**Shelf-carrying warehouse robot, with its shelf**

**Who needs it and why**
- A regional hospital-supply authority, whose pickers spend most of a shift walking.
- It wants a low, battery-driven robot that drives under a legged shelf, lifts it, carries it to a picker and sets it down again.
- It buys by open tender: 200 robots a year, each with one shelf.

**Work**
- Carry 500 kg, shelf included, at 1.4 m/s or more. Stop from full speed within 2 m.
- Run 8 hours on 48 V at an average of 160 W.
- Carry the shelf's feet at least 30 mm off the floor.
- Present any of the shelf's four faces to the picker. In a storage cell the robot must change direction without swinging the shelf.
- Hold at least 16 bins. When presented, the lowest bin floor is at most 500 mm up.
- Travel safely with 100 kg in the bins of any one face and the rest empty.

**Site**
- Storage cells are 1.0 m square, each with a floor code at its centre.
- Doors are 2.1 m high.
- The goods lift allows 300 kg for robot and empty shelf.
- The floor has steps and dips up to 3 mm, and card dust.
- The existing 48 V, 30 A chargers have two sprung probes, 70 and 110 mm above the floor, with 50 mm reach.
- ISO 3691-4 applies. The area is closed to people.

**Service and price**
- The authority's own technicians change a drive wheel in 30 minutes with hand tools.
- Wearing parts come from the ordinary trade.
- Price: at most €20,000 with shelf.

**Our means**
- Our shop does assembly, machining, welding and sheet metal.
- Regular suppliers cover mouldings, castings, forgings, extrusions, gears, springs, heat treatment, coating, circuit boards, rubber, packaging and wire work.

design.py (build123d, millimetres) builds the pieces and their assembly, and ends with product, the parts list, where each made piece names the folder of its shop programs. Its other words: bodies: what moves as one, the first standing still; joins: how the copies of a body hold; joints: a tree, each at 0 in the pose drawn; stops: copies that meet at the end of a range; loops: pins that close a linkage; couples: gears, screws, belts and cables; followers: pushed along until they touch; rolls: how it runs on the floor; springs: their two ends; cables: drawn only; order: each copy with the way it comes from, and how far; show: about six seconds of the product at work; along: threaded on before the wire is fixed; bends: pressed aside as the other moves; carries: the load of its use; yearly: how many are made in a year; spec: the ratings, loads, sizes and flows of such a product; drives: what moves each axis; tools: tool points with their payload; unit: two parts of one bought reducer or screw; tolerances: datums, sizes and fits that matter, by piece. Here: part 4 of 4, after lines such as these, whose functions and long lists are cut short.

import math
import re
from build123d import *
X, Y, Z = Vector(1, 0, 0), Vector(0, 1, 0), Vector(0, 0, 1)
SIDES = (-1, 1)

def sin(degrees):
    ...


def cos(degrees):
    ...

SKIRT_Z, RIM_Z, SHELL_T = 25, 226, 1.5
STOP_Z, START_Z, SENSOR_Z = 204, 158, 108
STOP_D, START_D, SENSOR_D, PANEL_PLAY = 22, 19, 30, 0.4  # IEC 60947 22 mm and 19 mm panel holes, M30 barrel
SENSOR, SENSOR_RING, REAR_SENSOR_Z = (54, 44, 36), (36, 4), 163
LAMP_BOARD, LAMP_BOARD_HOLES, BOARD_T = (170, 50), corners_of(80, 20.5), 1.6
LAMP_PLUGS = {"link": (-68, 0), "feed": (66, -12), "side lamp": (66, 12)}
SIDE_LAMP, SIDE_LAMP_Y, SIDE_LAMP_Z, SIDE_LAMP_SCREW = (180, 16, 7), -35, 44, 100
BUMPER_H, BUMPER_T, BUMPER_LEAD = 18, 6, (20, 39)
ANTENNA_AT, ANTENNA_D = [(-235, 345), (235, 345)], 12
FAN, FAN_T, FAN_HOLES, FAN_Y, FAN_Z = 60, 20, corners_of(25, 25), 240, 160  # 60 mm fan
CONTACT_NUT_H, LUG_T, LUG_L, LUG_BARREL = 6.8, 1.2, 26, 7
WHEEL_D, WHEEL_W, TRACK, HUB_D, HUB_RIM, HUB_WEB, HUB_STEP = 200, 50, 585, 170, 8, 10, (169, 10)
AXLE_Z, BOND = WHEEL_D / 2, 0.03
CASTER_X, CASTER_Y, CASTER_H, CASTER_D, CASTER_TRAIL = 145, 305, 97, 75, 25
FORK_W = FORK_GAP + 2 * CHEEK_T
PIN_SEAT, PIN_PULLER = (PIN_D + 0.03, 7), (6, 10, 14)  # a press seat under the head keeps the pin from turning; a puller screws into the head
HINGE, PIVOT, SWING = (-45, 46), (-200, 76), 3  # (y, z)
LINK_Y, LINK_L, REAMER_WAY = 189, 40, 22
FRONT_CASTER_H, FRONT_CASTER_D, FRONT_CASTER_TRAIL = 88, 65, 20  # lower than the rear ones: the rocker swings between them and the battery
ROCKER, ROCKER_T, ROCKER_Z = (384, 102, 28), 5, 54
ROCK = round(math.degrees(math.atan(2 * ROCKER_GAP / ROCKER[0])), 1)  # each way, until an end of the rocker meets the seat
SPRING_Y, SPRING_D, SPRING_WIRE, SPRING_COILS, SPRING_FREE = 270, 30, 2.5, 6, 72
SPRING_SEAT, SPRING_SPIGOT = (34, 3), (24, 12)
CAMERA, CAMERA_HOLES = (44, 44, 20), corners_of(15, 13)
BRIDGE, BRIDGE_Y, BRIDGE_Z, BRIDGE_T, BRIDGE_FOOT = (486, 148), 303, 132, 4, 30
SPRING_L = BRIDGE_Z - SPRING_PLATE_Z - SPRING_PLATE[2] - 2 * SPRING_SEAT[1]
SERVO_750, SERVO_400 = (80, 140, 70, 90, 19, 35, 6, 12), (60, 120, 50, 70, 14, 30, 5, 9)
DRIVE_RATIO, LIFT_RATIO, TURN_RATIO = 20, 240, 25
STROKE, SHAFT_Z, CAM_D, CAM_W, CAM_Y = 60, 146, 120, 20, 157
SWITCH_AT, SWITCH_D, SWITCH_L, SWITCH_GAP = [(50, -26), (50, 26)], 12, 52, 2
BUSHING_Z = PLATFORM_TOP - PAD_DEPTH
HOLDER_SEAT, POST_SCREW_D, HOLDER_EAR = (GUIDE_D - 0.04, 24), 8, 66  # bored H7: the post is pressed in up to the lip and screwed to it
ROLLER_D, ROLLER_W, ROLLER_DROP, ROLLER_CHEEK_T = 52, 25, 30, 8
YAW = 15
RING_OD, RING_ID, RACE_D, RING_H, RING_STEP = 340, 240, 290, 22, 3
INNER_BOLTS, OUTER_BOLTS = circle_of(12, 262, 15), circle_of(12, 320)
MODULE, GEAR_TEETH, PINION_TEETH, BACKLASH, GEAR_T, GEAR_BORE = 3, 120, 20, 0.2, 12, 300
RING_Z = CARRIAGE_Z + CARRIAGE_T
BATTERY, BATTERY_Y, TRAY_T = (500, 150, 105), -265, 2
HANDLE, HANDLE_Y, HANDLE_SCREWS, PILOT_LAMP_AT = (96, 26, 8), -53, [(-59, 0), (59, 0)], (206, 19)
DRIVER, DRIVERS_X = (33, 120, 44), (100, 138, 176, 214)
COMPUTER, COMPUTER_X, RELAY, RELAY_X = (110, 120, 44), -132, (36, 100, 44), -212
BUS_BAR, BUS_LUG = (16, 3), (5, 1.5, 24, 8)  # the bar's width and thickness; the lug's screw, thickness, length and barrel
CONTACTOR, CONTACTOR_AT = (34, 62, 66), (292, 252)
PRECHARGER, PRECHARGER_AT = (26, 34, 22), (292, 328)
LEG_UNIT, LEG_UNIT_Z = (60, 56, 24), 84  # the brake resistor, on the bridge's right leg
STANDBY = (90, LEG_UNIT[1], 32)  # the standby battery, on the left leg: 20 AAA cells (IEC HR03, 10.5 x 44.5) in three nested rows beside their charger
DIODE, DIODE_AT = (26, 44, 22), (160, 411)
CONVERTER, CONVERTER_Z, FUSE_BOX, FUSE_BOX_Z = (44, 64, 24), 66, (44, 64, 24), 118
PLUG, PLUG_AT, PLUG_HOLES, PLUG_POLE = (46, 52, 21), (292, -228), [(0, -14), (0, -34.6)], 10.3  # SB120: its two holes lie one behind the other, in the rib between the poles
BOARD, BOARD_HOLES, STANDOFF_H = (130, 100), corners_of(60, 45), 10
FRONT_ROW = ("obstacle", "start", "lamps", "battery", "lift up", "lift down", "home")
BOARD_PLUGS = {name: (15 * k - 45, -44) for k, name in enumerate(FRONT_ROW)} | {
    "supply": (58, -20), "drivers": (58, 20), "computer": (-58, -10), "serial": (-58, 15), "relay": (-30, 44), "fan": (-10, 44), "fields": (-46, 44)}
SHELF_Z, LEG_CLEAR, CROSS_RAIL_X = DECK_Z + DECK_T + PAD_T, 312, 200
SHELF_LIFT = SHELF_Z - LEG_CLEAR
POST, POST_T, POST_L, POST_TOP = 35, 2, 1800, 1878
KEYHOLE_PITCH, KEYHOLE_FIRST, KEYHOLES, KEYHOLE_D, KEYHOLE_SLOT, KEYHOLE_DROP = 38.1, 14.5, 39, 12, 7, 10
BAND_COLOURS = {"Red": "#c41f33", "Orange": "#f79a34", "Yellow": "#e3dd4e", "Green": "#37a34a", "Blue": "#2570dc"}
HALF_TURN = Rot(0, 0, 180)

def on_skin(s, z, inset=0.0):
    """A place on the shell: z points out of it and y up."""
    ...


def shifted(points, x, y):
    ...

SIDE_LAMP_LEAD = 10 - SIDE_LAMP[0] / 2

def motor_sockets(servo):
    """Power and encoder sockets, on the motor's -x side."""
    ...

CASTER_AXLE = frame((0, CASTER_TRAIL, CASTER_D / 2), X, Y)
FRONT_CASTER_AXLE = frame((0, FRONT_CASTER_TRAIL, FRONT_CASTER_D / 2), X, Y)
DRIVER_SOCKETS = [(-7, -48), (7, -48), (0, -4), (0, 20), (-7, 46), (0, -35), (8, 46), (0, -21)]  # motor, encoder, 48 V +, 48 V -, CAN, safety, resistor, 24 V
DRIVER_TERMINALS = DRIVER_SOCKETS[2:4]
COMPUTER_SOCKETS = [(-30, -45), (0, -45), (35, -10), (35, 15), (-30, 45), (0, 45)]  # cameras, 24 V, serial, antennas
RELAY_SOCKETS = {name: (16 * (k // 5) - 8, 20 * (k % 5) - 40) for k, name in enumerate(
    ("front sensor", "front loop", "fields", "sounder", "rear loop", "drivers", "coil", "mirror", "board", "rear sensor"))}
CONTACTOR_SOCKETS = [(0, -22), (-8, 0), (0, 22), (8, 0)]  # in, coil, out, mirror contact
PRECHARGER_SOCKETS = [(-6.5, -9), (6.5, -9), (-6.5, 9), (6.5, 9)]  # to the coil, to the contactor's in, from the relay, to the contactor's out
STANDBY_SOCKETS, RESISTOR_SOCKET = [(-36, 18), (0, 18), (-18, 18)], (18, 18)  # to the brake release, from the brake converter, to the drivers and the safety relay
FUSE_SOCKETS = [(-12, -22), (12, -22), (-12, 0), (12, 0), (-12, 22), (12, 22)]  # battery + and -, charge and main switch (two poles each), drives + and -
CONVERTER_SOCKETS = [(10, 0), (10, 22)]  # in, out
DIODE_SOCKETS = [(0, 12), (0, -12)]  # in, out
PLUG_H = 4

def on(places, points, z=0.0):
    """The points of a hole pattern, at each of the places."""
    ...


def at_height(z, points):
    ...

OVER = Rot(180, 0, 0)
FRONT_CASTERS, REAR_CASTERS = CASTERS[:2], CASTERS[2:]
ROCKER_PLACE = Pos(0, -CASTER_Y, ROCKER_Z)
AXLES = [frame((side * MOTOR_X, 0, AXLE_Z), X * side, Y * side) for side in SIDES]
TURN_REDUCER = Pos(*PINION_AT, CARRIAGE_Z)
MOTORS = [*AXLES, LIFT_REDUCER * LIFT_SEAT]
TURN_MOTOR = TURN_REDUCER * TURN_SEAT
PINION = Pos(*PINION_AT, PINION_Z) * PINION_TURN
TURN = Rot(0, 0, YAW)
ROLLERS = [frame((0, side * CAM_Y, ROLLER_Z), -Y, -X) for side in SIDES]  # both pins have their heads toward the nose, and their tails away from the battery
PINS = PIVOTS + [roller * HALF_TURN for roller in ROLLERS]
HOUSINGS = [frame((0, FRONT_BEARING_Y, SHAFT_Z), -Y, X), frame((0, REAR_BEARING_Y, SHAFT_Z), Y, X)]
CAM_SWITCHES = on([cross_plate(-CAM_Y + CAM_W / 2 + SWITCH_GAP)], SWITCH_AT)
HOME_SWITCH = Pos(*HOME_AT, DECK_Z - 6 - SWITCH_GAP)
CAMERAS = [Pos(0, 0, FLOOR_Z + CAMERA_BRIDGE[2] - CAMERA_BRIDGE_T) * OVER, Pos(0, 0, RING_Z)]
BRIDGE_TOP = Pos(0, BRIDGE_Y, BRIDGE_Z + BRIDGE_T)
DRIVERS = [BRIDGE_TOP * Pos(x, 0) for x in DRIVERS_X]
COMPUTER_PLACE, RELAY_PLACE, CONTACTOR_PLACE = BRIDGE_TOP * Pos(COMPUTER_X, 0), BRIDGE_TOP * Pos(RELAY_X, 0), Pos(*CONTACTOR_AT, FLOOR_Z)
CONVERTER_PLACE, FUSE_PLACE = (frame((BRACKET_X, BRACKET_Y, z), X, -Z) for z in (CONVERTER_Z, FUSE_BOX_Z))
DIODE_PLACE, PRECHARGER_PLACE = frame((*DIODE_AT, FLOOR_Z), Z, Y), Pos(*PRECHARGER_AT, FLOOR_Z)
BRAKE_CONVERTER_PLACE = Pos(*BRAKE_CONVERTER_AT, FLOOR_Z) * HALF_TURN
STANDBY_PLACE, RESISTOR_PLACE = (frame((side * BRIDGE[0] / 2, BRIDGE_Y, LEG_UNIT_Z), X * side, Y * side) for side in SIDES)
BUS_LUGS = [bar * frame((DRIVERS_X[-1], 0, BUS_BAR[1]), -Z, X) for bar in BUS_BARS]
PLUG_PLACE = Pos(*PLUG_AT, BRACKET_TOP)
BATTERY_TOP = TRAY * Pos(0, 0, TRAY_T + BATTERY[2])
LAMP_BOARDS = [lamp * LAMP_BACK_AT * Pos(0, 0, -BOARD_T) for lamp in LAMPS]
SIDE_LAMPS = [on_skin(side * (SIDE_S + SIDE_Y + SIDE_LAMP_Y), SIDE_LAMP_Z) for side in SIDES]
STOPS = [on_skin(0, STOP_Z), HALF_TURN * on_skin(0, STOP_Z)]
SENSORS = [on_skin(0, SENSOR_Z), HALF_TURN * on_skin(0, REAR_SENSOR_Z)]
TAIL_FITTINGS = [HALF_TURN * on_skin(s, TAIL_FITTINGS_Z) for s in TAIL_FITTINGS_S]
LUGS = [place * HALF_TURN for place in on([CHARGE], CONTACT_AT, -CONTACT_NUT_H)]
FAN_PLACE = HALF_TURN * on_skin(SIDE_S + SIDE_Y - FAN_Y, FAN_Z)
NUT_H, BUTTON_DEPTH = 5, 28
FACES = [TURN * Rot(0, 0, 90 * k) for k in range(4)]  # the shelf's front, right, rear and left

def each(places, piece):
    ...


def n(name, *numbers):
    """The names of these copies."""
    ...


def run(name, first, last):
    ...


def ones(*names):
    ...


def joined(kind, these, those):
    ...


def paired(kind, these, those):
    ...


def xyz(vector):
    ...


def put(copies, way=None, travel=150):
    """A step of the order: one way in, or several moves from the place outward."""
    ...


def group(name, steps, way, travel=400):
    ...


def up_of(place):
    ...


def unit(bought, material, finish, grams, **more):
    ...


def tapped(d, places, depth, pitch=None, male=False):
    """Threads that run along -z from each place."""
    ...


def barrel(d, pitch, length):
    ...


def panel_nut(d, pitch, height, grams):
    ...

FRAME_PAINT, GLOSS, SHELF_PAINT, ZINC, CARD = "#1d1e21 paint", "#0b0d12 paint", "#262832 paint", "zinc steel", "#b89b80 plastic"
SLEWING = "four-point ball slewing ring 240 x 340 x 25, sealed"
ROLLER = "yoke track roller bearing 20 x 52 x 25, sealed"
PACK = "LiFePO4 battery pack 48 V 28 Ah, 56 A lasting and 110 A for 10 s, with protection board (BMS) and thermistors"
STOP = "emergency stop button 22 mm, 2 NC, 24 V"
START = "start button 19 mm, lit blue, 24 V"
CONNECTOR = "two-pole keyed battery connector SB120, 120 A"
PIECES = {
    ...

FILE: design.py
    "Linear bushing": unit("flanged linear plain bearing 25 x 40 x 112, PTFE-lined bronze in a steel housing, 0.1 play for parallel shafts", "steel", "steel", 540),
    "Roller inner ring": unit(ROLLER, "steel", "steel", 80),
    "Track roller": unit(ROLLER, "steel", "steel", 240),
    "Slewing inner ring": unit(SLEWING, "steel", "blackened steel", 3300),
    "Slewing outer ring": unit(SLEWING, "steel", "blackened steel", 3900, threads=tapped(8, at_height(RING_STEP + RING_H, OUTER_BOLTS), RING_H)),
    "Proximity switch": unit("inductive proximity switch M12, 4 mm range, NPN, 24 V", "brass", "nickel", 30, threads=barrel(SWITCH_D, 1, SWITCH_L - 6)),
    "Switch nut": panel_nut(SWITCH_D, 1, 4, 4),
    "Code camera": unit("code-reading camera with ring light, USB 5 V 2 W", "aluminium", "dark grey paint", 90, threads=tapped(4, [place * OVER for place in at_height(0, CAMERA_HOLES)], 8)),
    "Servo driver": unit("servo driver 48 V, 25 A rated, 60 A peak, CANopen, with safe stop 1, safe speed, two-channel safe torque off, safe brake output and chopper; logic and brake on 24 V", "aluminium", "#2b2f36 paint", 350,
                         threads=tapped(BUS_LUG[0], at_height(DRIVER[2] + PLUG_H, DRIVER_TERMINALS), 10)),
    "Bus lug": unit("crimp ring lug M5 for 10 mm2", "copper", "nickel", 5),
    "Brake resistor": unit("brake resistor 1.5 ohm 100 W, 2 kJ a pulse, in an aluminium case", "aluminium", "aluminium", 170),
    "Standby battery": unit("standby battery 24 V 0.8 Ah NiMH with trickle charger, fuse and a buffered output of 4 A that shuts off 10 s after the supply fails", "ABS", "dark grey plastic", 290),
    "Precharge unit": unit("precharge unit 48 V, 22 ohm, with relay for the contactor's coil", "PA6", "dark grey plastic", 70),
    "Navigation computer": unit("fanless computer 24 V 15 W with radio and inertial sensor", "aluminium", "aluminium", 750),
    "Safety relay": unit("configurable two-channel safety relay 24 V for stop buttons, edges and OSSD sensors, with delayed outputs for safe stop 1, field switching, and speed and contactor monitoring", "PA6", "yellow plastic", 260),
    "Contactor": unit("DC contactor 48 V 100 A with mirror contact, coil 24 V 4 W with suppressor", "PA6", "black plastic", 320),
    "Charge diode": unit("ideal diode module 60 V 50 A", "aluminium", "aluminium", 70),
    "DC converter": unit("DC converter 48 V to 24 V, 100 W", "aluminium", "aluminium", 170),
    "Fuse box": unit("fuse box 58 V: drives 80 A, charge 40 A, converters 5 A", "PA6", "dark grey plastic", 130),
    "Standoff": unit("hexagon standoff M3 x 10, male-female", "brass", "brass", 2, threads=barrel(3, 0.5, 6) + tapped(3, [Pos(0, 0, STANDOFF_H)], 7)),
    "Guard standoff": unit("hexagon standoff M4 x 10, male-female", "steel", ZINC, 3, threads=barrel(4, 0.7, 6) + tapped(4, [Pos(0, 0, STANDOFF_H)], 7)),
    "Cable tie": unit("cable tie 4.8 x 120", "PA6", "black plastic", 1, flexible=True),
    "Long cable tie": unit("cable tie 4.8 x 200", "PA6", "black plastic", 1, flexible=True),
    "Ring lug": unit("crimp ring lug M8 for 6 mm2", "copper", "nickel", 4),
    "Battery socket": unit(CONNECTOR, "PC", "grey plastic", 85),
    "Battery plug": unit(CONNECTOR, "PC", "grey plastic", 85),
    "Battery": unit(PACK, "steel", "#101116 paint", 14500, threads=tapped(4, at_height(BATTERY[2], shifted(HANDLE_SCREWS, 0, HANDLE_Y)), 8) + tapped(12, at_height(BATTERY[2], [PILOT_LAMP_AT]), 10, 1)),
    "Battery handle": unit("bow handle 96 mm with screw feet", "steel", "chrome", 55),
    "Battery lamp": unit(PACK, "PC", "#55f07a plastic", 2, threads=barrel(12, 1, 8)),
    "Side lamp": unit("amber LED side marker lamp 24 V 1 W", "PC", "#ffb02e plastic", 25, threads=tapped(3, [Pos(side * SIDE_LAMP_SCREW / 2, 0) * OVER for side in SIDES], 5.5)),
    "Safety edge": unit("self-adhesive rubber safety edge switch 18 x 6, cut to length", "rubber EPDM", "black rubber", 110),
    "Emergency stop body": unit(STOP, "stainless steel", "chrome", 40, threads=barrel(STOP_D, 1, 14)),
    "Emergency stop button": unit(STOP, "aluminium", "#b3202c plastic", 12),
    "Stop button nut": panel_nut(STOP_D, 1, NUT_H, 9),
    "Start button body": unit(START, "stainless steel", "chrome", 22, threads=barrel(START_D, 1, 14)),
    "Start button": unit(START, "PC", "#4d7dff plastic", 2),
    "Start button nut": panel_nut(START_D, 1, NUT_H, 7),
    "Obstacle sensor": unit("safety time-of-flight sensor, PL d, 24 V 4 W, dome lens 180 degrees wide, 4 m, 8 fields chosen by two-channel inputs, two OSSD outputs and a warning output, M30 barrel", "aluminium", "black paint", 170,
                            threads=tapped(SENSOR_D, [Pos(0, 0, SENSOR_RING[1])], SENSOR_RING[1] + SHELL_T, 1, True)),
    "Main switch": unit("key switch 19 mm, on and off, 60 V 5 A", "stainless steel", "chrome", 35, threads=barrel(START_D, 1, 14)),
    "Brake release switch": unit("key switch 19 mm, 1 NO and 2 NC, 24 V 2 A", "stainless steel", "chrome", 35, threads=barrel(START_D, 1, 14)),
    "Sounder": unit("panel buzzer 19 mm, 24 V, 85 dB", "aluminium", "black paint", 15, threads=barrel(START_D, 1, 14)),
    "Fitting nut": panel_nut(START_D, 1, NUT_H, 7),
    "Sensor nut": panel_nut(SENSOR_D, 1, SENSOR_RING[1], 10) | {"finish": "black paint"},
    "Fan": unit("fan 60 x 20, 24 V 2 W", "PBT", "black plastic", 50),
    "Antenna": unit("puck antenna 2.4 and 5 GHz, M12 stud", "ABS", "black plastic", 35, threads=barrel(ANTENNA_D, 1, 11)),
    "Antenna nut": panel_nut(ANTENNA_D, 1, 4, 4),
    "Beam rivet": unit("shoulder rivet 5 x 10 for boltless shelving", "steel", SHELF_PAINT, 3, set=True),
    "Band hook": unit("crimp-on band end with two studs for 38.1 mm keyholes", "steel", ZINC, 22),
    "Tier label": unit("self-adhesive label 100 x 23", "PET", "white plastic", 1),
}

BAND_COPIES = [copy for colour in BAND_COLOURS for copy in run(f"{colour} band", 1, 4)]
SHELF_COPIES = [
    *run("Shelf leg", 1, 4), *run("Shelf foot", 1, 4), *run("Shelf rail", 1, 6), *n("Shelf outrigger", 1, 2), "Code plate-1", *run("Shelf post", 1, 4), *run("Leg screw", 1, 16),
    *run("Shelf beam", 1, 16), *run("Beam rivet", 1, 64), *run("Shelf panel", 1, 15), *run("Middle bin", 1, 10), *run("Side bin", 1, 10),
    *run("Band hook", 1, 40), *BAND_COPIES, *run("Tier label", 1, 5),
]
PLATFORM_PLATES = ones("Left platform plate", "Platform plate")
WHEEL_NAMES = ("left", "right")
CASTER_NAMES = ("front left", "front right", "rear left", "rear right")
CASTER_UNITS = [(kind, k) for kind in ("Front caster", "Caster") for k in (1, 2)]
BODIES = {
    "frame": [],
    "rocker": [*ones("Caster rocker", "Rocker hub"), *n("Bush", 7, 8), *n("Front caster plate", 1, 2), *run("Front caster screw", 1, 8)],
    "sub-frame": [*n("Swing arm", 1, 2), *n("Bar lug", 1, 2), *n("Caster seat", 1, 2), *n("Caster plate", 1, 2), *run("Caster screw", 1, 8), *n("Bush", 1, 2),
                  "Pivot pin-5", "Circlip-5", *ones("Cross bar", "Spring plate", "Spring seat", "Lower seat screw")],
    "link": ["Link-1", *n("Bush", 5, 6)],
    "platform": [*PLATFORM_PLATES, *n("Cable tie", 5, 6), *n("Bearing wall", 1, 2), *n("Pivot lug", 1, 2), *n("Wall lug", 1, 2), *n("Bush", 3, 4), "Pivot pin-6", "Circlip-6",
                 *ones("Torque arm", "Torque post", "Torque bush", "Torque bush screw", "Lift reducer"), *run("Lift reducer screw", 1, 4), "Servo motor-3", *run("Motor screw", 9, 12),
                 *ones("Floating housing", "Bearing housing", "Bearing retainer"), *n("Bearing outer ring", 1, 2), *run("Housing screw", 1, 8), *n("Proximity switch", 1, 2), *run("Switch nut", 1, 4),
                 *run("Linear bushing", 1, 4), *run("Bushing screw", 1, 16)],
    "camshaft": [*ones("Camshaft", "Reducer key", "Lift reducer output", "Gearbox spacer"), *[copy for name in ("Cam", "Cam key", "Cam spacer", "Bearing inner ring", "End washer", "Shaft end screw") for copy in n(name, 1, 2)]],
    "lift rotor": ["Servo rotor-3", "Lift reducer input-1"],
    "carriage": [*ones("Carriage", "Gear guard", "Turntable reducer", "Turntable motor", "Slewing inner ring"), *run("Roller cheek", 1, 4), *n("Roller inner ring", 1, 2), *n("Pivot pin", 7, 8), *n("Circlip", 7, 8),
                 *[copy for name in ("Guide post", "Guide collar", "Collar screw", "Post holder", "Post screw", "Turntable reducer screw", "Camera screw") for copy in run(name, 1, 4)],
                 *run("Guide screw", 1, 16), *run("Guard standoff", 1, 8), *run("Guard screw", 1, 8), *n("Cable tie", 3, 4),
                 *run("Motor screw", 13, 16), *run("Slewing ring screw", 1, 12), "Code camera-2", "Proximity switch-3", *n("Switch nut", 5, 6)],
    "front roller": ["Track roller-1"],
    "rear roller": ["Track roller-2"],
    "deck": [*ones("Slewing outer ring", "Ring gear", "Deck plate", "Deck skirt", "Deck pad", "Home target"), *run("Deck screw", 1, 12)],
    "pinion": ones("Pinion", "Pinion set screw", "Turntable reducer output"),
    "turntable rotor": ones("Turntable rotor", "Turntable reducer input"),
    **{f"{side} wheel": [f"Wheel hub-{k}", f"Tyre-{k}", f"Drive reducer output-{k}", *run("Wheel screw", 6 * k - 5, 6 * k)] for k, side in enumerate(WHEEL_NAMES, 1)},
    **{f"{side} rotor": [f"Servo rotor-{k}", f"Drive reducer input-{k}"] for k, side in enumerate(WHEEL_NAMES, 1)},
    **{f"{name} caster": [f"{kind} fork-{k}"] for name, (kind, k) in zip(CASTER_NAMES, CASTER_UNITS)},
    **{f"{name} caster wheel": [f"{kind} wheel-{k}"] for name, (kind, k) in zip(CASTER_NAMES, CASTER_UNITS)},
    "shelf": SHELF_COPIES,
}

POSTS_OF = lambda face: n("Shelf post", face + 1, (face + 1) % 4 + 1)
JOINS = [
    # MIG fillets on the frames, the platform, the carriage and the shelf's base; TIG on the shells and the deck.
    # The platform's side beams are stitch welded to its plates, 40 in every 100, from the middle outward.
    # No bead lies inside a fork, between the seat ribs in the rocker seat, on an upright's milled seat or beside the rear bridge's legs.
    *joined("weld", ["Base plate-1"], ["Rocker seat-1"] + n("Seat rib", 1, 2) + run("Rail cheek", 1, 4) + run("Upright", 1, 4) + n("Tail rail", 1, 2)),
    *joined("weld", ["Tie bar-1"], run("Rail cheek", 1, 4) + ["Base plate-1"]),
    *paired("weld", n("Side rail", 1, 2, 1, 2) + n("Tail rail", 1, 2), n("Upright", 1, 2, 3, 4, 3, 4)),
    *joined("weld", ["Rocker seat-1"], run("Rail cheek", 1, 4) + n("Seat rib", 1, 2)),
    ["Rocker hub-1", "Caster rocker-1", "weld"],
    *paired("weld", n("Rail cheek", 1, 4), n("Upright", 1, 2)),
    *joined("weld", ["Cross bar-1"], n("Swing arm", 1, 2) + n("Caster seat", 1, 2) + n("Bar lug", 1, 2) + ["Spring plate-1"]),
    *paired("weld", n("Swing arm", 1, 2), n("Caster seat", 1, 2)),
    *joined("weld", PLATFORM_PLATES, n("Bearing wall", 1, 2)),
    *paired("weld", n("Pivot lug", 1, 2), PLATFORM_PLATES),
    *joined("weld", n("Pivot lug", 1, 2), ["Bearing wall-1"]),
    *joined("weld", n("Wall lug", 1, 2) + ["Torque post-1"], ["Bearing wall-2"]),
    *joined("weld", ["Carriage-1"], run("Roller cheek", 1, 4)),
    *joined("weld", ["Front shell-1"], run("Shell foot", 1, 4) + run("Shell foot", 9, 12) + n("Seam strip", 1, 2)),
    *joined("weld", ["Rear shell-1"], run("Shell foot", 5, 8) + run("Shell tab", 5, 10) + n("Seam strip", 3, 4)),
    *paired("weld", run("Shell tab", 1, 4), n("Side panel", 1, 2, 1, 2)),
    ["Deck skirt-1", "Deck plate-1", "weld"],
    ["Deck pad-1", "Deck plate-1", "glue"],
    *paired("press", run("Bush", 1, 8), n("Swing arm", 1, 2) + n("Pivot lug", 1, 2) + n("Link", 1, 1) + n("Rocker hub", 1, 1)),
    ["Rocker pin-1", "Rocker seat-1", "press"],
    *paired("press", run("Pivot pin", 1, 8), n("Rail cheek", 1, 4, 1, 4) + ones("Bar lug", "Wall lug") + n("Roller cheek", 1, 3)),
    *paired("press", run("Guide post", 1, 4), run("Post holder", 1, 4)),
    ["Torque bush-1", "Torque arm-1", "press"],
    *paired("snap", run("Circlip", 1, 9), run("Pivot pin", 1, 8) + ["Rocker pin-1"]),
    *paired("glue", n("Tyre", 1, 2), n("Wheel hub", 1, 2)),  # the tread is cast on the primed rim and bonds as it cures
    *paired("tie", run("Cable tie", 1, 6) + n("Long cable tie", 1, 2), n("Wheel guard", 1, 1) + n("Carriage", 1, 1) + PLATFORM_PLATES + n("Wheel guard", 2, 2)),
    ["Bearing outer ring-2", "Bearing housing-1", "press"],
    *joined("glue", n("Lamp lens", 1, 2), ["Front shell-1"]),  # elastic bonding tape
    *paired("glue", n("Safety edge", 1, 2), ones("Front shell", "Rear shell")),
    *paired("weld", run("Shelf foot", 1, 4), run("Shelf leg", 1, 4)),
    *paired("weld", 2 * run("Shelf rail", 1, 4), n("Shelf leg", 1, 2, 3, 4, 2, 3, 4, 1)),
    *joined("weld", n("Shelf rail", 5, 6), n("Shelf rail", 1, 3) + ["Code plate-1"]),
    *paired("weld", n("Shelf outrigger", 1, 1, 2, 2), n("Shelf rail", 6, 2, 5, 4)),
    *[[f"Beam rivet-{k + 1}", f"Shelf beam-{k // 4 + 1}", "stake"] for k in range(64)],
    *[[f"Beam rivet-{k + 1}", POSTS_OF(k // 4 % 4)[k // 2 % 2], "rests"] for k in range(64)],
    *[[f"Shelf panel-{k + 1}", support, "rests"] for k in range(15) for support in (n("Shelf beam", k // 3 * 4 - 3, k // 3 * 4 - 1) if k > 2 else n("Shelf rail", 2, 4, 5, 6))],
    *paired("rests", n("Middle bin", 1, 1, 2, 2), n("Shelf panel", 1, 2, 2, 3)),
    *joined("rests", n("Side bin", 1, 2), run("Shelf panel", 1, 3)),
    *[[f"Middle bin-{k + 1}", f"Shelf panel-{k // 2 * 3 + 2}", "rests"] for k in range(2, 10)],
    *[[f"Side bin-{k + 1}", f"Shelf panel-{k // 2 * 3 + 3 - k % 2 * 2}", "rests"] for k in range(2, 10)],
    *[[f"Band hook-{k + 1}", BAND_COPIES[k // 2], "crimp"] for k in range(40)],
    *[[f"Band hook-{k + 1}", POSTS_OF(k // 2 % 4)[k % 2], "rests"] for k in range(40)],
    *paired("glue", run("Tier label", 1, 5), ["Shelf rail-1", *n("Shelf beam", 1, 5, 9, 13)]),
]


def hinge(name, on_body, moves, at, axis, **more):
    return {"name": name, "type": "hinge", "on": on_body, "moves": moves, "at": xyz(at), "axis": xyz(axis), **more}


CASTER_BODIES = ("rocker", "rocker", "sub-frame", "sub-frame")
SWIVELS = on(FRONT_CASTERS, [(0, 0)], FRONT_CASTER_H - 14) + on(REAR_CASTERS, [(0, 0)], CASTER_H - 14)
CASTER_AXLES = each(FRONT_CASTERS, FRONT_CASTER_AXLE) + each(REAR_CASTERS, CASTER_AXLE)
JOINTS = [
    *[hinge(f"{side} wheel", "frame", f"{side} wheel", (way * TRACK / 2, 0, AXLE_Z), X) for side, way in zip(WHEEL_NAMES, SIDES)],
    *[hinge(f"{side} rotor", "frame", f"{side} rotor", axle.position, X) for side, axle in zip(WHEEL_NAMES, AXLES)],
    hinge("frame hinge", "frame", "sub-frame", (0, *HINGE), X, range=[-SWING, SWING]),
    hinge("rocker", "frame", "rocker", ROCKER_PLACE.position, Y, range=[-ROCK, ROCK]),
    hinge("platform pivot", "frame", "platform", (0, *PIVOT), X),
    hinge("link", "sub-frame", "link", (0, LINK_Y, HINGE[1]), X),
    *[hinge(f"{name} swivel", body, f"{name} caster", place.position, Z) for name, body, place in zip(CASTER_NAMES, CASTER_BODIES, SWIVELS)],
    *[hinge(f"{name} caster wheel", f"{name} caster", f"{name} caster wheel", place.position, X) for name, place in zip(CASTER_NAMES, CASTER_AXLES)],
    hinge("lift cam", "platform", "camshaft", (0, 0, SHAFT_Z), Y, range=[-180, 0]),
    hinge("lift rotor", "platform", "lift rotor", MOTORS[2].position, X),
    {"name": "lift", "type": "slide", "on": "platform", "moves": "carriage", "at": [0, 0, BUSHING_Z], "axis": xyz(Z), "range": [-STROKE, 0]},
    *[hinge(name, "carriage", name, roller.position, Y) for name, roller in zip(("front roller", "rear roller"), ROLLERS)],
    hinge("turntable", "carriage", "deck", (0, 0, RING_Z + RING_H / 2), Z),
    hinge("pinion", "carriage", "pinion", TURN_REDUCER.position, Z),
    hinge("turntable rotor", "carriage", "turntable rotor", TURN_MOTOR.position, X),
    {"name": "shelf", "type": "slide", "on": "deck", "moves": "shelf", "at": [0, 0, SHELF_Z], "axis": xyz(Z), "range": [0, STROKE], "loose": True},
]


def caster_steps(kind, k):
    return [put(n(f"{kind} plate", k) + n(f"{kind} fork", k) + n(f"{kind} wheel", k), -Z), put(run(f"{kind} screw", 4 * k - 3, 4 * k), -Z, 120)]


def pin_steps(k, way, clip_way=None):
    """A pin, then its circlip from the far side."""
    back = -up_of(PINS[k - 1])
    return [put(f"Pivot pin-{k}", [back * -(FORK_W + 8), way]), put(f"Circlip-{k}", [back * 6, clip_way or way])]


def drive_steps(k):
    out = up_of(AXLES[k - 1])
    return [
        *group(f"drive module {k}", [
            put(f"Drive plate-{k}"),
            put(n("Drive reducer", k) + n("Drive reducer input", k) + n("Drive reducer output", k), out),
            put(run("Drive reducer screw", 6 * k - 5, 6 * k), out, 100),
            put(n("Servo motor", k) + n("Servo rotor", k), -out),
            put(run("Motor screw", 4 * k - 3, 4 * k), -out, 200),
            *group(f"wheel {k}", [put(f"Wheel hub-{k}"), put(f"Tyre-{k}", out, 80)], out, 120),
            put(run("Wheel screw", 6 * k - 5, 6 * k), out, 60),
        ], out, 300),
        put(run("Drive plate screw", 6 * k - 5, 6 * k), out),
    ]


def bearing_steps(k, housing, *retainer):
    out = up_of(HOUSINGS[k - 1])
    return [
        *group(f"bearing {k}", [put(housing), put(n("Bearing outer ring", k) + n("Bearing inner ring", k), out, 40)], out),
        *[put(copy, out, 60) for copy in retainer], put(run("Housing screw", 4 * k - 3, 4 * k), out),
    ]


def lamp_steps(k):
    out = up_of(LAMP_BOARDS[k - 1])
    return [put(f"Lamp lens-{k}", -out, 80)] + group(f"lamp {k}", [put(f"Lamp housing-{k}"), put(f"Lamp board-{k}", -out, 60), put(run("Lamp board screw", 4 * k - 3, 4 * k), -out, 60)], Z, 150)


def panel_steps(parts, nut, out):
    return [put(parts, out, 90), put(nut, -out, 90)]


def hooked_in(face):
    """Up out of the keyholes' slots, inward through their eyes, and away."""
    return [Z * (KEYHOLE_DROP + 0.25), Plane(FACES[face]).y_dir * 5, Z * POST_L]


def tier_steps(tier):
    steps = []
    for face in range(4) if tier else ():
        k = 4 * tier - 3 + face
        steps += group(f"beam {k}", [put(f"Shelf beam-{k}"), put(run("Beam rivet", 4 * k - 3, 4 * k), -Plane(FACES[face]).y_dir, 30)], hooked_in(face))
    steps += [put(run("Shelf panel", 3 * tier + 1, 3 * tier + 3), Z, POST_L), put(n("Middle bin", 2 * tier + 1, 2 * tier + 2) + n("Side bin", 2 * tier + 1, 2 * tier + 2), Z, POST_L)]
    for face in range(4):
        k = 4 * tier + face + 1
        steps += group(f"band {k}", [put(BAND_COPIES[k - 1]), *[put(f"Band hook-{2 * k - end}", Plane(FACES[face]).x_dir * way, 30) for end, way in ((1, -1), (0, 1))]], hooked_in(face))
    return steps


ORDER = [
    put("Base plate-1"),
    put("Tie bar-1", Z),
    put(run("Rail cheek", 1, 4), Z),
    put("Rocker seat-1", Z), put("Seat rib-1", -X), put("Seat rib-2", X),
    put(run("Upright", 1, 4), Z),
    put(n("Side rail", 1, 2) + n("Tail rail", 1, 2), Z),
    *group("rocker", [
        put("Caster rocker-1"), put("Rocker hub-1", -Y), put("Bush-7", -Y, 60), put("Bush-8", Y, 60), *caster_steps("Front caster", 1), *caster_steps("Front caster", 2),
    ], -Z),
    put("Rocker pin-1", -Y, 250), put("Circlip-9", [Y * 12, Z * 200]),  # the pin goes in greased
    put("Lower buffer-1", Z),
    *group("floor camera", [put("Camera bridge-1"), put("Code camera-1", -Z), put(run("Camera bridge screw", 5, 8), Z, 40)], Z),
    put(run("Camera bridge screw", 1, 4), Z),
    *group("sub-frame", [
        put("Cross bar-1"), put(n("Bar lug", 1, 2), -Y), put(n("Swing arm", 1, 2), -Y, 250), put("Spring plate-1", Y), put(n("Caster seat", 1, 2), Y),
        put("Bush-1", -X, 60), put("Bush-2", X, 60), *caster_steps("Caster", 1), *caster_steps("Caster", 2),
        put("Spring seat-1", Z), put("Lower seat screw-1", -Z),
        *group("link", [put("Link-1"), put(n("Bush", 5, 6), X, 40)], Z), *pin_steps(5, -Z * 100),
    ], Z),
    *[step for k, way in ((1, -X), (2, X)) for step in (put(f"Pivot pin-{k}", way, 200), put(f"Circlip-{k}", [-way * 12, Z * 200]))],
    *group("lift", [
        put("Bearing wall-1"), put("Left platform plate-1", -X), put("Platform plate-1", X), put("Bearing wall-2", Y), put("Torque post-1", [-Y * 20, -Z * 150]),
        put("Pivot lug-1", -X), put("Pivot lug-2", X), put(n("Wall lug", 1, 2), -Z), put("Bush-3", -X, 60), put("Bush-4", X, 60),
        *group("lift gearbox", [
            put(ones("Lift reducer", "Lift reducer input", "Lift reducer output")),
            *group("torque arm", [put("Torque arm-1"), put("Torque bush-1", -Y, 40)], Y, 60), put(run("Lift reducer screw", 1, 4), Y, 60),
        ], -Z),
        put(["Servo motor-3", "Servo rotor-3"], X, 200), put(run("Motor screw", 9, 12), X, 200),
        put("Gearbox spacer-1", Z, 200), put("Cam-2", Z, 200),
        *group("camshaft", [put("Camshaft-1"), put(["Reducer key-1", "Cam key-2"], Z, 30)], -Y, 450),
        put("Cam spacer-2", Y, 80), *bearing_steps(2, "Bearing housing-1", "Bearing retainer-1"), *bearing_steps(1, "Floating housing-1"),
        put(n("Switch nut", 1, 2), [-Y * 3, X * 25, Z * 120]), put(n("Proximity switch", 1, 2), -Y, 120), put(n("Switch nut", 3, 4), [Y * 25, Z * 150]),
        put("Cam spacer-1", -Y, 80), put("Cam key-1", Z), put("Cam-1", -Y, 80),
        put("End washer-1", -Y, 60), put("Shaft end screw-1", -Y, 60), put("End washer-2", Y, 60), put("Shaft end screw-2", Y, 60),
        put("Torque bush screw-1", [-Y * 45, -Z * 150]),
        put(run("Linear bushing", 1, 4), Z), put(run("Bushing screw", 1, 16), Z),
        *group("carriage", [
            put("Carriage-1"), put(run("Roller cheek", 1, 4), -Z),
            put(["Roller inner ring-1", "Track roller-1"], -Z), put(["Roller inner ring-2", "Track roller-2"], -Z), *pin_steps(7, -Z * 100), *pin_steps(8, -Z * 100),
            put("Code camera-2", Z), put(run("Camera screw", 1, 4), -Z),
            put("Switch nut-5", Z), put("Proximity switch-3", Z), put("Switch nut-6", -Z),
            *group("turntable drive", [
                put(ones("Turntable reducer", "Turntable reducer input", "Turntable reducer output")),
                put(ones("Turntable motor", "Turntable rotor"), X), put(run("Motor screw", 13, 16), X, 180),
            ], -Z),
            put(run("Turntable reducer screw", 1, 4), Z), put("Pinion-1", Z), put("Pinion set screw-1", [Plane(PINION).x_dir * 30, Z * 100]),
            put(ones("Slewing inner ring", "Slewing outer ring"), Z), put(run("Slewing ring screw", 1, 12), Z),
        ], Z),
        # The posts go in from above and find their bushings; their holders are tightened with the carriage down.
        *[step for k in range(1, 5) for step in group(f"post {k}", [put(f"Post holder-{k}"), put(f"Guide post-{k}", -Z, 60), put(f"Post screw-{k}", Z)], Z, 260)], put(run("Guide screw", 1, 16), Z),
        put(run("Guide collar", 1, 4), -Z), put(run("Collar screw", 1, 4), -Z),
    ], Z),
    *[step for k, way in ((3, -X), (4, X)) for step in (put(f"Pivot pin-{k}", way, 200), put(f"Circlip-{k}", [-way * 12, Y * 25, -Z * 150]))],
    *pin_steps(6, -Z * 150),
    put("Wheel guard-1", -X), put("Wheel guard-2", X), put(run("Wheel guard screw", 1, 4), Z),
    *drive_steps(1), *drive_steps(2),
    put("Suspension spring-1", Z),
    *group("bridge", [
        put("Rear bridge-1"), put(["Spring seat-2", "Upper buffer-1"], -Z), put(ones("Upper seat screw", "Buffer screw"), Z),
        put(run("Servo driver", 1, 4) + ones("Navigation computer", "Safety relay") + run("Standoff", 1, 4), Z), put(run("Unit screw", 1, 12), Z),
        put("Controller board-1", Z), put(run("Board screw", 1, 4), Z), put(n("Bus bar", 1, 2), Z), put(n("Bus lug", 1, 2), Z), put(run("Bus screw", 1, 8), Z),
        put("Standby battery-1", -X), put(n("Unit screw", 13, 14), -X), put("Brake resistor-1", X), put(n("Unit screw", 15, 16), X),
    ], Z),
    put(run("Bridge screw", 1, 4), Z), put([*ones("Contactor", "Precharge unit", "Charge diode"), "DC converter-2"], Z), put(run("Unit screw", 17, 22) + n("Unit screw", 27, 28), Z),
    put("Battery tray-1", [Z * 20, -Y * 15, Z * 300]), put(n("Tray screw", 1, 2), Z, 200),
    *group("power bracket", [
        put("Power bracket-1"), put(ones("DC converter", "Fuse box"), X), put(run("Unit screw", 23, 26), X),
        put("Battery socket-1", Z), put(n("Socket screw", 1, 2), Z),
    ], Z),
    put(n("Base screw", 9, 10), Z, 200),
    *group("front shell", [
        put("Front shell-1"), put(run("Shell foot", 1, 4), -Z), put(run("Shell foot", 9, 12), Z), put(n("Seam strip", 1, 2), Y),
        *lamp_steps(1), *lamp_steps(2), put(run("Lamp screw", 1, 4), -Z), put("Safety edge-1", -Y, 250),
        *panel_steps(ones("Emergency stop body", "Emergency stop button"), "Stop button nut-1", -Y),
        *panel_steps(ones("Start button body", "Start button"), "Start button nut-1", -Y), *panel_steps("Obstacle sensor-1", "Sensor nut-1", Y),
    ], -Y),
    *group("rear shell", [
        put("Rear shell-1"), put(run("Shell foot", 5, 8), -Z), put(run("Shell tab", 5, 10), Z), put(n("Seam strip", 3, 4), -Y), put("Safety edge-2", Y, 250),
        *panel_steps(["Emergency stop body-2", "Emergency stop button-2"], "Stop button nut-2", Y), *panel_steps("Obstacle sensor-2", "Sensor nut-2", -Y),
        *panel_steps("Charge block-1", run("Charge block screw", 1, 4), -Y), *panel_steps(n("Charge contact", 1, 2), n("Contact nut", 1, 2), Y),
        put(n("Ring lug", 1, 2), -Y, 60), put(n("Contact nut", 3, 4), -Y, 60),
        *[step for k, name in enumerate(("Main switch", "Brake release switch", "Sounder")) for step in panel_steps(f"{name}-1", f"Fitting nut-{k + 1}", up_of(TAIL_FITTINGS[k]))],
        *panel_steps("Fan-1", run("Fan screw", 1, 4), X),
    ], Z),
    put(run("Base screw", 1, 8), Z, 250),
    put(run("Cable tie", 1, 6) + n("Long cable tie", 1, 2)) | {"in_place": "tied"},
    *[step for k, side in enumerate(SIDES, 1) for step in (
        *group(f"side panel {k}", [put(f"Side panel-{k}"), put(n("Shell tab", k, k + 2), Z), *panel_steps(f"Side lamp-{k}", n("Side lamp screw", 2 * k - 1, 2 * k), X * side)], X * side),
        put(n("Panel screw", 2 * k - 1, 2 * k, 2 * k + 3, 2 * k + 4), X * side, 60))],
    # The battery is charged in place. A worn one is changed with the lift up, the main switch off and the deck unscrewed: by its handle
    # it goes 95 up, then forward and out, nose first. If it is dead, the charger's lead on the rear contacts raises the lift.
    *group("battery", [put(ones("Battery", "Battery lamp")), put("Battery handle-1", Z), put(n("Handle screw", 1, 2), Z)], Z), put(n("Battery screw", 1, 2), Z, 200),
    put("Battery plug-1", [Y * 12, Z * 150]),
    put(run("Guard standoff", 1, 8), Z), put("Gear guard-1", Z), put(run("Guard screw", 1, 8), Z), put("Ring gear-1", Z),
    *[step for k, side in enumerate(SIDES, 1) for step in group(f"cover {k}", [put(f"Top cover-{k}"), *panel_steps(f"Antenna-{k}", f"Antenna nut-{k}", Z)], [Z * 14, X * side * 400])],
    put(run("Cover screw", 1, 10), Z),  # later those under the deck's rim are reached with the deck raised
    *group("deck", [put("Deck plate-1"), put("Deck skirt-1", -Z), put("Deck pad-1", Z), put("Home target-1", -Z)], Z), put(run("Deck screw", 1, 12), Z),

    *group("shelf", [
        put("Shelf rail-1"), put(n("Shelf leg", 1, 2), -Z, 400), put(n("Shelf rail", 2, 4, 5, 6), Z), put(n("Shelf outrigger", 1, 2), Z), put("Shelf rail-3", Z), put(n("Shelf leg", 3, 4), -Z, 400),
        put(run("Shelf foot", 1, 4), -Z), put("Code plate-1", Z), put(run("Shelf post", 1, 4), Z, 400),
        *[put(n("Leg screw", 4 * k + 1, 4 * k + 2, 4 * ((k + 1) % 4) + 3, 4 * ((k + 1) % 4) + 4), -Plane(FACES[k]).y_dir, 40) for k in range(4)],
        *[step for tier in range(5) for step in tier_steps(tier)],
        put(run("Tier label", 1, 5), -Plane(TURN).y_dir, 30),
    ], Z),
]

BEND = 3.2  # a cable's least bend radius, in diameters
BLACK, RED, GREY, ORANGE, YELLOW = "black rubber", "#c0202e plastic", "#55585e plastic", "#e2701d plastic", "#d8b621 plastic"


def cable(d, finish, start, moves, end, body="frame"):
    """From socket to socket, leaving each along its z. A move names the coordinates that change; a bare letter is the end's; R widens that bend.
    The cable moves with the given body as far as "|", and after each "|" with the body that carries that one."""
    radius = BEND * d
    last = end.position + up_of(end) * radius
    corners = [(body, start.position, 0), (body, start.position + up_of(start) * radius, radius)]
    for word in moves.split():
        body = {"carriage": "platform", "platform": "frame"}[body] if word == "|" else body
        to = {axis: float(value) if value else getattr(last, axis) for axis, value in re.findall(r"([XYZR])([-\d.]*)", word)}
        corners.append((body, Vector(*(to.get(axis, v) for axis, v in zip("XYZ", corners[-1][1]))), to.get("R", radius)))
    corners += [("frame", last, radius), ("frame", end.position, 0)]
    corners = corners[:1] + [b for a, b in zip(corners, corners[1:]) if (b[1] - a[1]).length > 0.01]
    through = [[corners[0][0], xyz(start.position), xyz(up_of(start))]]
    for (_, a, _), (owner, b, bend), (_, c, _) in zip(corners, corners[1:], corners[2:]):
        u, v = (b - a).normalized(), (c - b).normalized()
        reach = bend * math.tan(math.radians(u.get_angle(v)) / 2)
        through += [[owner, xyz(b - u * reach), xyz(u)], [owner, xyz(b + v * reach), xyz(v)]] if reach > 0.01 else []
    through.append(["frame", xyz(end.position), xyz(-up_of(end))])
    return {"d": d, "finish": finish, "through": through[:1] + [b for a, b in zip(through, through[1:]) if math.dist(a[1], b[1]) > 0.01]}


def socket(place, point, way=Z):
    """A cable's end on a piece, and the way the cable leaves it."""
    return place * Location(Plane(Vector(point), z_dir=way))


def sockets(place, size, points):
    return on([place], points, size[2] + PLUG_H)


def motor_cables(place, servo, driver, power, encoder, body="frame"):
    ends = zip(motor_sockets(servo), (power, encoder), driver, (servo[0] // 20 + 4, 5), (ORANGE, GREY))
    return [cable(d, finish, socket(place, point, -X), moves, end, body) for point, moves, end, d, finish in ends]


def to_board(name, start, moves, body="frame"):
    """A signal cable to its plug in the board's front row; {x} and {z} are its own place in the bundle along the left side."""
    row, layer = divmod(FRONT_ROW.index(name), 2)
    return cable(4, BLACK, start, moves.format(x=-258 + 6 * row, z=173 + 6 * layer) + f" Y{232 - 6 * row} X Y", ON_BOARD[name], body)


ON_BOARD = {name: BRIDGE_TOP * Pos(x, y, STANDOFF_H + BOARD_T) for name, (x, y) in BOARD_PLUGS.items()}
ON_DRIVER = [sockets(place, DRIVER, DRIVER_SOCKETS) for place in DRIVERS]
ON_COMPUTER, ON_RELAY = sockets(COMPUTER_PLACE, COMPUTER, COMPUTER_SOCKETS), dict(zip(RELAY_SOCKETS, sockets(RELAY_PLACE, RELAY, RELAY_SOCKETS.values())))
ON_CONTACTOR, ON_FUSES = sockets(CONTACTOR_PLACE, CONTACTOR, CONTACTOR_SOCKETS), sockets(FUSE_PLACE, FUSE_BOX, FUSE_SOCKETS)
ON_CONVERTER, ON_DIODE = sockets(CONVERTER_PLACE, CONVERTER, CONVERTER_SOCKETS), sockets(DIODE_PLACE, DIODE, DIODE_SOCKETS)
ON_PRECHARGER, ON_BRAKE_CONVERTER = sockets(PRECHARGER_PLACE, PRECHARGER, PRECHARGER_SOCKETS), sockets(BRAKE_CONVERTER_PLACE, CONVERTER, CONVERTER_SOCKETS)
ON_STANDBY, ON_RESISTOR = sockets(STANDBY_PLACE, STANDBY, STANDBY_SOCKETS), sockets(RESISTOR_PLACE, LEG_UNIT, [RESISTOR_SOCKET])[0]
ON_LUG = [socket(lug, (LUG_L, 0, -LUG_BARREL / 2), X) for lug in LUGS]
ON_BUS = [socket(lug, (BUS_LUG[2], 0, -BUS_LUG[3] / 2), X) for lug in BUS_LUGS]
ON_LAMP = [{name: socket(board, at, -Z) for name, at in LAMP_PLUGS.items()} for board in LAMP_BOARDS]
TWIN = [Pos(side * 2.6, 0) for side in SIDES]  # the two ways of one plug
plug_pole = lambda half, pole: socket(PLUG_PLACE, (pole * PLUG_POLE, half * PLUG[1], PLUG[2] / 2), Y * half)
battery_pole = lambda y, z: socket(BATTERY_TOP, (BATTERY[0] / 2, y, z), X)
tail = lambda place, length, x=0, y=0: socket(place, (x, y, -length), -Z)
sensor_tail = lambda k, x, y: tail(SENSORS[k], SHELL_T + SENSOR[2], x, y)
fitting_tail = lambda k, x, y: tail(TAIL_FITTINGS[k], BUTTON_DEPTH, x, y)
stud_side = lambda terminal, way: socket(terminal, way * 5.5 - Z * 2, way)
CABLES = [
    cable(7, RED, plug_pole(1, 1), "Z215.5 Y-215 XYZ", battery_pole(-5, -14)),
    cable(7, BLACK, plug_pole(1, -1), "Z215.5 Y-185 XYZ", battery_pole(30, -14)),
    cable(7, RED, plug_pole(-1, -1), "XZ Y", ON_FUSES[0]),
    cable(7, BLACK, plug_pole(-1, 1), "Y-312 XZ Y", ON_FUSES[1]),
    cable(7, RED, ON_FUSES[4], "Y-126 Z210 Y110 XY170 Y", ON_CONTACTOR[0]),
    cable(7, RED, ON_CONTACTOR[2], "Z135 X305YZ", ON_BUS[0]),
    cable(7, BLACK, ON_FUSES[5], "X316Y-170 Y-126 Z210 Y260 YZ", ON_BUS[1]),
    *[cable(4, finish, a[k] * TWIN[1], "X", b[k] * TWIN[0]) for a, b in zip(ON_DRIVER, ON_DRIVER[1:]) for k, finish in ((4, GREY), (5, YELLOW), (7, RED))],
    cable(4, ORANGE, ON_RESISTOR, "Y349Z150 Z Y X", ON_DRIVER[3][6]),
    cable(3, BLACK, ON_PRECHARGER[0], "Z XY", ON_CONTACTOR[1]),
    cable(3, RED, ON_PRECHARGER[1], "X318Y295Z78 Y Z", stud_side(ON_CONTACTOR[0], X)),
    cable(3, RED, ON_PRECHARGER[3], "Z XY300", stud_side(ON_CONTACTOR[2], Y)),
    cable(5, BLACK, ON_LUG[0], "X130Y424Z80 X200Y416Z120 X245Y402Z145 X300Y345Z160 X327Y290Z170 Y220Z209.5 Y-130 Z Y", ON_FUSES[2] * TWIN[1]),
    cable(5, RED, ON_LUG[1], "X110Y411 X", ON_DIODE[0]),
    cable(5, RED, ON_DIODE[1], "Z100 X235Y400Z130 X322Y290Z160 Y215Z209.5 Y-140 Z Y", ON_FUSES[2] * TWIN[0]),
    cable(4, RED, ON_FUSES[3], "Z80 X306Y-170 Y-112 X286Z209 Y180 X250Y230Z204 Y393 X160Z X", fitting_tail(0, -4, 0)),
    cable(4, RED, ON_CONVERTER[0], "Y-205Z42 Y-118 X280Z209 Y176 X244Y226Z204 Y388 X160Z X", fitting_tail(0, 4, 0)),
    cable(5, BLACK, ON_CONVERTER[1], "Y-124 X274Z209 Y130 Y190Z176 Y228 X Y", ON_BOARD["supply"]),
    *motor_cables(MOTORS[0], SERVO_750, ON_DRIVER[0], "Y88 X-227 Z210 Y202 X Y", "Y76 X-217 Z200 Y212 X Y"),
    *motor_cables(TURN_MOTOR, SERVO_400, ON_DRIVER[1], "Y-8 X0 X60Z288 X91 Y103R55 | X116Z172R55 Y12 X167Z186 X195 Y150 | Y175 XY220Z210 Y",
                  "Y-15 X0 X60Z289 X99 Y103R55 | X124Z171R55 Y22 X160Z176 X186Z186 Y150 | Y170 X155Y212 XY232Z200 Y", "carriage"),
    *motor_cables(MOTORS[1], SERVO_750, ON_DRIVER[2], "Y-88 Z210 X181 Y180 XY215 Y", "Y-68 Z200 X191 Y180 XY215 Y"),
    *motor_cables(MOTORS[2], SERVO_750, ON_DRIVER[3], "Z210 | XY150 Y", "Z200 X232Y105 | XY170 Y", "platform"),
    cable(4, GREY, ON_BOARD["drivers"], "Z XY", ON_DRIVER[0][4] * TWIN[0]),
    cable(4, BLACK, ON_BOARD["computer"], "Z X", ON_COMPUTER[2]),
    cable(4, GREY, ON_BOARD["serial"], "Z X", ON_COMPUTER[3]),
    cable(4, BLACK, ON_RELAY["board"] * TWIN[1], "Z211 X-60 XY", ON_BOARD["relay"]),
    cable(4, YELLOW, ON_RELAY["drivers"], "Z211 X-160Y X", ON_DRIVER[0][5] * TWIN[0]),
    cable(4, YELLOW, ON_RELAY["coil"], "Z217 X100Y310 X274 Y Z120", ON_PRECHARGER[2]),
    cable(4, YELLOW, ON_RELAY["mirror"], "Z211 X100Y290 X230 XY Z150", ON_CONTACTOR[3]),
    cable(4, YELLOW, tail(STOPS[0], BUTTON_DEPTH), "Y-390 X-30 X-100Z118 X-266 Y-290 Y-205Z185 X-258Y-170 Y190 Y230Z Y X", ON_RELAY["front loop"]),
    cable(4, YELLOW, sensor_tail(0, -15, -10), "X-45Z100 X-80Y-403Z125 X-105 X-257Y-372Z120 Y-300 Y-210Z190 X-252Y-160Z185 Y190 Y230Z Y X", ON_RELAY["front sensor"]),
    cable(4, YELLOW, tail(STOPS[1], BUTTON_DEPTH), "Y400 X-100 X-160Z197 X Y", ON_RELAY["rear loop"]),
    cable(4, YELLOW, sensor_tail(1, 15, 10), "Y392 X-100 X-160Y388Z X Y", ON_RELAY["rear sensor"]),
    cable(3, BLACK, fitting_tail(2, 0, 0), "X-250Y385 Z Y X", ON_RELAY["sounder"]),
    cable(4, YELLOW, ON_RELAY["fields"], "Z204 X-195Y318 X-90 XY", ON_BOARD["fields"]),
    cable(4, RED, fitting_tail(0, 0, -5), "Y393 X-238 X-275Y368 XY330 Z Y", ON_BRAKE_CONVERTER[0]),
    cable(4, RED, ON_BRAKE_CONVERTER[1], "Z XY", ON_STANDBY[1]),
    cable(4, RED, ON_STANDBY[2] * TWIN[1], "Z217 X-250Y273 X-160Y X", ON_DRIVER[0][7] * TWIN[0]),
    cable(3, RED, ON_STANDBY[0], "Y370 X-230Y398 X-110Z XY", fitting_tail(1, 4, -3)),
    cable(4, RED, fitting_tail(1, -4, -3), "Y388Z217 X222 Y362 Y335Z204 XY", ON_DRIVER[3][5] * TWIN[1]),
    cable(3, YELLOW, fitting_tail(1, 0, 4), "Z190 X-50YZ", socket(STOPS[1], (STOP_D / 2 - 1.5, 0, -25), X)),
    *[cable(3, BLACK, tail(half * on_skin(*BUMPER_LEAD), 0), f"X{side * 42}Y Z", socket(stop, (STOP_D / 2 - 1.5, 0, -20), X)) for side, half, stop in zip((1, -1), (Location(), HALF_TURN), STOPS)],
    to_board("obstacle", sensor_tail(0, 0, 0), "Y-380 X-60Z110 X{x} Y-290 Y-200Z{z}"),
    to_board("start", tail(on_skin(0, START_Z), BUTTON_DEPTH), "Y-396 X-30 X-90Z113 X{x} Y-295 Y-205Z{z}"),
    to_board("lamps", ON_LAMP[0]["feed"], "X{x}Y-300Z{z}"),
    to_board("battery", socket(BATTERY_TOP, (-230, BATTERY[1] / 2, -28), Y), "Y-165 X{x}Y-130Z{z}"),
    to_board("lift up", tail(CAM_SWITCHES[1], SWITCH_L), "Y4 X-150 X-180Z186 X-210 | X{x}Z{z}", "platform"),
    to_board("lift down", tail(CAM_SWITCHES[0], SWITCH_L), "Y-75 X30Z178 Y10 X-150 X-180Z186 X-210 | X{x}Z{z}", "platform"),
    to_board("home", tail(HOME_SWITCH, SWITCH_L), "Z255 Y9 X0 X-50Z289.5 X-91 Y103R55 | X-116Z170.5R55 Y18 X-160 X-180Z186 X-210 | X{x}Y60Z{z}", "carriage"),
    cable(4, BLACK, ON_LAMP[0]["link"], "X-90Y-380 X90", ON_LAMP[1]["link"]),
    *[cable(3, BLACK, lamp["side lamp"], f"X{side * 272}Y-318 Z50 X{side * 322}Y-280 YZ", socket(side_lamp, (side * SIDE_LAMP_LEAD, 0, 0), -Z)) for side, lamp, side_lamp in zip(SIDES, ON_LAMP, SIDE_LAMPS)],
    cable(3, BLACK, socket(FAN_PLACE, (-20, FAN / 2, -12), Y), "Y300 X-270Y394Z170 X Y", ON_BOARD["fan"]),
    cable(4, BLACK, socket(CAMERAS[0], (-CAMERA[0] / 2, 0, 10), -X), "X-68 Z72 Y110 X-226 Z190 Y226 XZ Y", ON_COMPUTER[0]),
    cable(4, BLACK, socket(CAMERAS[1], (-CAMERA[0] / 2, 0, 10), -X), "X-58 Z286 X-99 Y103R55 | X-124Z170.5R55 Y26 X-160 X-186Z186 Y150 | XY200Z190 Y222 Y242Z Y", ON_COMPUTER[1], "carriage"),
    cable(2.5, BLACK, tail(Pos(*ANTENNA_AT[0], RIM_Z), 11), "XY", ON_COMPUTER[4]),
    cable(2.5, BLACK, tail(Pos(*ANTENNA_AT[1], RIM_Z), 11), "Y375 X Y", ON_COMPUTER[5]),
    cable(4, RED, ON_STANDBY[2] * TWIN[0], "Z211 XY", ON_RELAY["board"] * TWIN[0]),
]

SET_DOWN = [99, 119, 139, 160, 180]  # cam angles, from where the shelf's feet meet the floor


def lowered(angle):
    """The cams turned down so far; the shelf stays on its feet."""
    throw, reach = STROKE / 2, (CAM_D + ROLLER_D) / 2
    drop = throw * (1 - cos(angle)) + reach - math.sqrt(reach**2 - (throw * sin(angle)) ** 2)
    return {"lift cam": -angle, "shelf": round(drop - SHELF_LIFT + 0.5, 1)}


product = {
    "name": "Shelf-lifting warehouse mobile robot",
    "yearly": 200,
    "pieces": PIECES,
    "tolerances": {
        "Pivot pin": {"features": [{"at": [PIN_SEAT[0] / 2, 0, -PIN_SEAT[1] / 2], "size": "js5"}]},
        "Rocker pin": {"features": [{"at": [PIN_SEAT[0] / 2, 0, -ROCKER_T / 2], "size": "js5"}]},
        "Post holder": {"features": [{"at": [HOLDER_SEAT[0] / 2, 0, HOLDER_SEAT[1] / 2], "size": "H7"}]},
    },
    "bodies": BODIES,
    "joins": JOINS,
    "joints": JOINTS,
    "loops": [{"between": ["link", "platform"], "at": [0, LINK_Y, HINGE[1] + LINK_L], "axis": xyz(X)}],
    "stops": [
        {"joint": "frame hinge", "at": -SWING, "between": ["Spring plate-1", "Lower buffer-1"]},
        {"joint": "frame hinge", "at": SWING, "between": ["Spring plate-1", "Upper buffer-1"]},
        *[{"joint": "rocker", "at": side * ROCK, "between": ones("Caster rocker", "Rocker seat")} for side in SIDES],
    ],
    "bends": [["Upper buffer-1", "Spring plate-1"]],
    "couples": [
        *[{"follows": f"{side} rotor", "drive": f"{side} wheel", "ratio": DRIVE_RATIO, "between": [f"Drive reducer input-{k}", f"Drive reducer output-{k}"], "unit": True} for k, side in enumerate(WHEEL_NAMES, 1)],
        {"follows": "lift rotor", "drive": "lift cam", "ratio": LIFT_RATIO, "between": ones("Lift reducer input", "Lift reducer output"), "unit": True},
        {"follows": "pinion", "drive": "turntable", "ratio": -GEAR_TEETH / PINION_TEETH, "between": ones("Pinion", "Ring gear")},
        {"follows": "turntable rotor", "drive": "pinion", "ratio": TURN_RATIO, "between": ones("Turntable reducer input", "Turntable reducer output"), "unit": True},
    ],
    "followers": [{"joint": "lift", "between": ["Track roller-1", "Cam-1"], "toward": -1}],
    "springs": [{"copy": "Suspension spring-1", "from": ["sub-frame", [0, SPRING_Y, BRIDGE_Z - SPRING_SEAT[1] - SPRING_L]], "to": ["frame", [0, SPRING_Y, BRIDGE_Z - SPRING_SEAT[1]]]}],
    "rolls": {"along": [0, -1, 0], "wheels": [*[[f"{side} wheel", f"Tyre-{k}"] for k, side in enumerate(WHEEL_NAMES, 1)], *[[f"{name} caster wheel", f"{kind} wheel-{k}"] for name, (kind, k) in zip(CASTER_NAMES, CASTER_UNITS)]]},
    # Wheels: 2.39 N m x 20 x 0.9. Their peak is for turning on the spot and for sills: the drivers hold the two wheels' sum to 2 x 43 N m, 1.3 m/s2
    # with the full shelf. At any load they ramp: 0.8 m/s2 in travel, 1.0 in a protective stop. With 500 kg at 1.1 m all casters stay down
    # to 2.1 m/s2, with one side's bins picked empty to 1.6; with 100 kg in one side's bins and none elsewhere the shelf stays seated to 1.9.
    # Lift: the gearbox's rating; the motor gives 2.39 x 240 x 0.55 = 315.
    # The turntable's drive could give 170; its rating, and all the peaks, are current limits that are set in the drivers.
    "drives": [
        *[{"joint": f"{side} wheel", "by": [f"Servo motor-{k}", f"Servo rotor-{k}"], "rated": 43, "peak": 100, "speed": 900, "brake": True} for k, side in enumerate(WHEEL_NAMES, 1)],
        {"joint": "lift cam", "by": ["Servo motor-3", "Servo rotor-3"], "rated": 300, "peak": 400, "speed": 60, "brake": True},
        {"joint": "turntable", "by": ones("Turntable motor", "Turntable rotor"), "rated": 80, "peak": 160, "speed": 45, "brake": True},
    ],
    "tools": [{"on": "Deck pad-1", "at": [0, 0, SHELF_Z], "payload_kg": 500}],
    "carries": [{"on": ["Deck pad-1"], "newtons": 4900}],
    # Rails: 48 V, 70 A rated and 95 A for a second, in 10 mm2 from the battery through its plug, the 80 A fuse and the contactor to the bus bars
    # of the four drivers; the precharge unit fills that bus through 22 ohm before it lets the contactor close, and the chopper of driver 4
    # burns what braking feeds back (800 J at most) in the brake resistor;
    # 48 V, 30 A from the charge contacts through the diode, which keeps them dead off the charger, and the 40 A fuse;
    # 24 V, 4 A from each of two converters, which are fed (fused 5 A) through the main switch: with that off nothing draws, and the contactor is open.
    # The first goes to the controller board (1.2 A), which feeds the computer, the lamps, the fan, the front sensor, the switches and its lines to the safety relay,
    # and makes 5 V and 3.3 V for itself. The second feeds the four drivers' logic, the four brakes and the safety relay with the rear sensor (2.8 A) through
    # the standby battery, which bridges a loss of supply until the wheels stand: the front sensor's outputs fall with the supply and start the stop;
    # 24 V, 1 A from the standby battery through the brake release switch to the two wheel brakes, so that a dead robot can be pushed;
    # that switch also opens the rear stop loop.
    # Drivers 1 to 4 run the left wheel, the turntable, the right wheel and the lift: one cable for the phases and the brake
    # (20 A rated, 50 A for a second), one for the encoder; they hang on the board's CAN bus, as does the battery's protection board.
    # The safety relay reads each stop button in series with its safety edge, and both obstacle sensors' OSSD pairs. Its cable along the drivers
    # carries both channels of safe stop 1 and of safe torque off, the safe speeds of wheels and turntable, and the brake release.
    # Every stop is a stop 1 (IEC 61800-5-2): the motors brake on a watched ramp, the brakes close at standstill, and after 1.8 s the relay
    # takes the torque off and opens the contactor; the brakes stop a moving wheel only if the ramp is left.
    # The relay resets only if the mirror contact says that the contactor has opened, and works the sounder.
    # From 1.57 m/s the robot stops in 0.24 m of delay and 1.23 m of ramp. The relay chooses the sensors' fields by the safe speeds and by the
    # board's "fields" lines (dock, turn, lift up, home); a request that the speeds belie stops the robot. Every travel field is 1.3 m wide
    # from the shelf's face on, across the legs' tracks: ahead 1.8 m long, shorter as the speed falls; astern 0.3 m, at 0.3 m/s at most.
    # Dock: at 0.05 m/s at most, the rear field leaves out the charger, whose sprung probes reach 50 to the contacts; the edge stays live.
    # Turn: with the robot on the spot, both fields are a ring outside the legs' sweep of 639. The flanks are not watched: it works in an area
    # that is closed to people (ISO 3691-4), and the sensors and edges are for whoever enters it all the same.
    # The start button, the front sensor's warning field and the three proximity switches go to inputs of the board, the lamps and the fan
    # to its switched outputs, the cameras and the antennas to the computer.
    # The harness is tied every 100 mm; only the ties at the wheel guards and at both ends of the lift's two loops are drawn
    "cables": CABLES,
    "order": ORDER,
    "show": [
        {"light": True, "seconds": 0.3},
        {"move": {"roll": 700, "turntable": -YAW}, "seconds": 1.6},
        {"move": {"turntable": 90 - YAW}, "seconds": 1.8},
        {"move": lowered(SET_DOWN[0]), "seconds": 0.9},
        *[{"move": lowered(angle), "seconds": 0.15, "steady": True} for angle in SET_DOWN[1:] + SET_DOWN[-2::-1]],
        {"move": {"lift cam": 0}, "seconds": 0.9},
    ],
    "spec": {"grams": 150000 + 80000, "volts": 48, "watts": 160, "run_hours": 8},
}
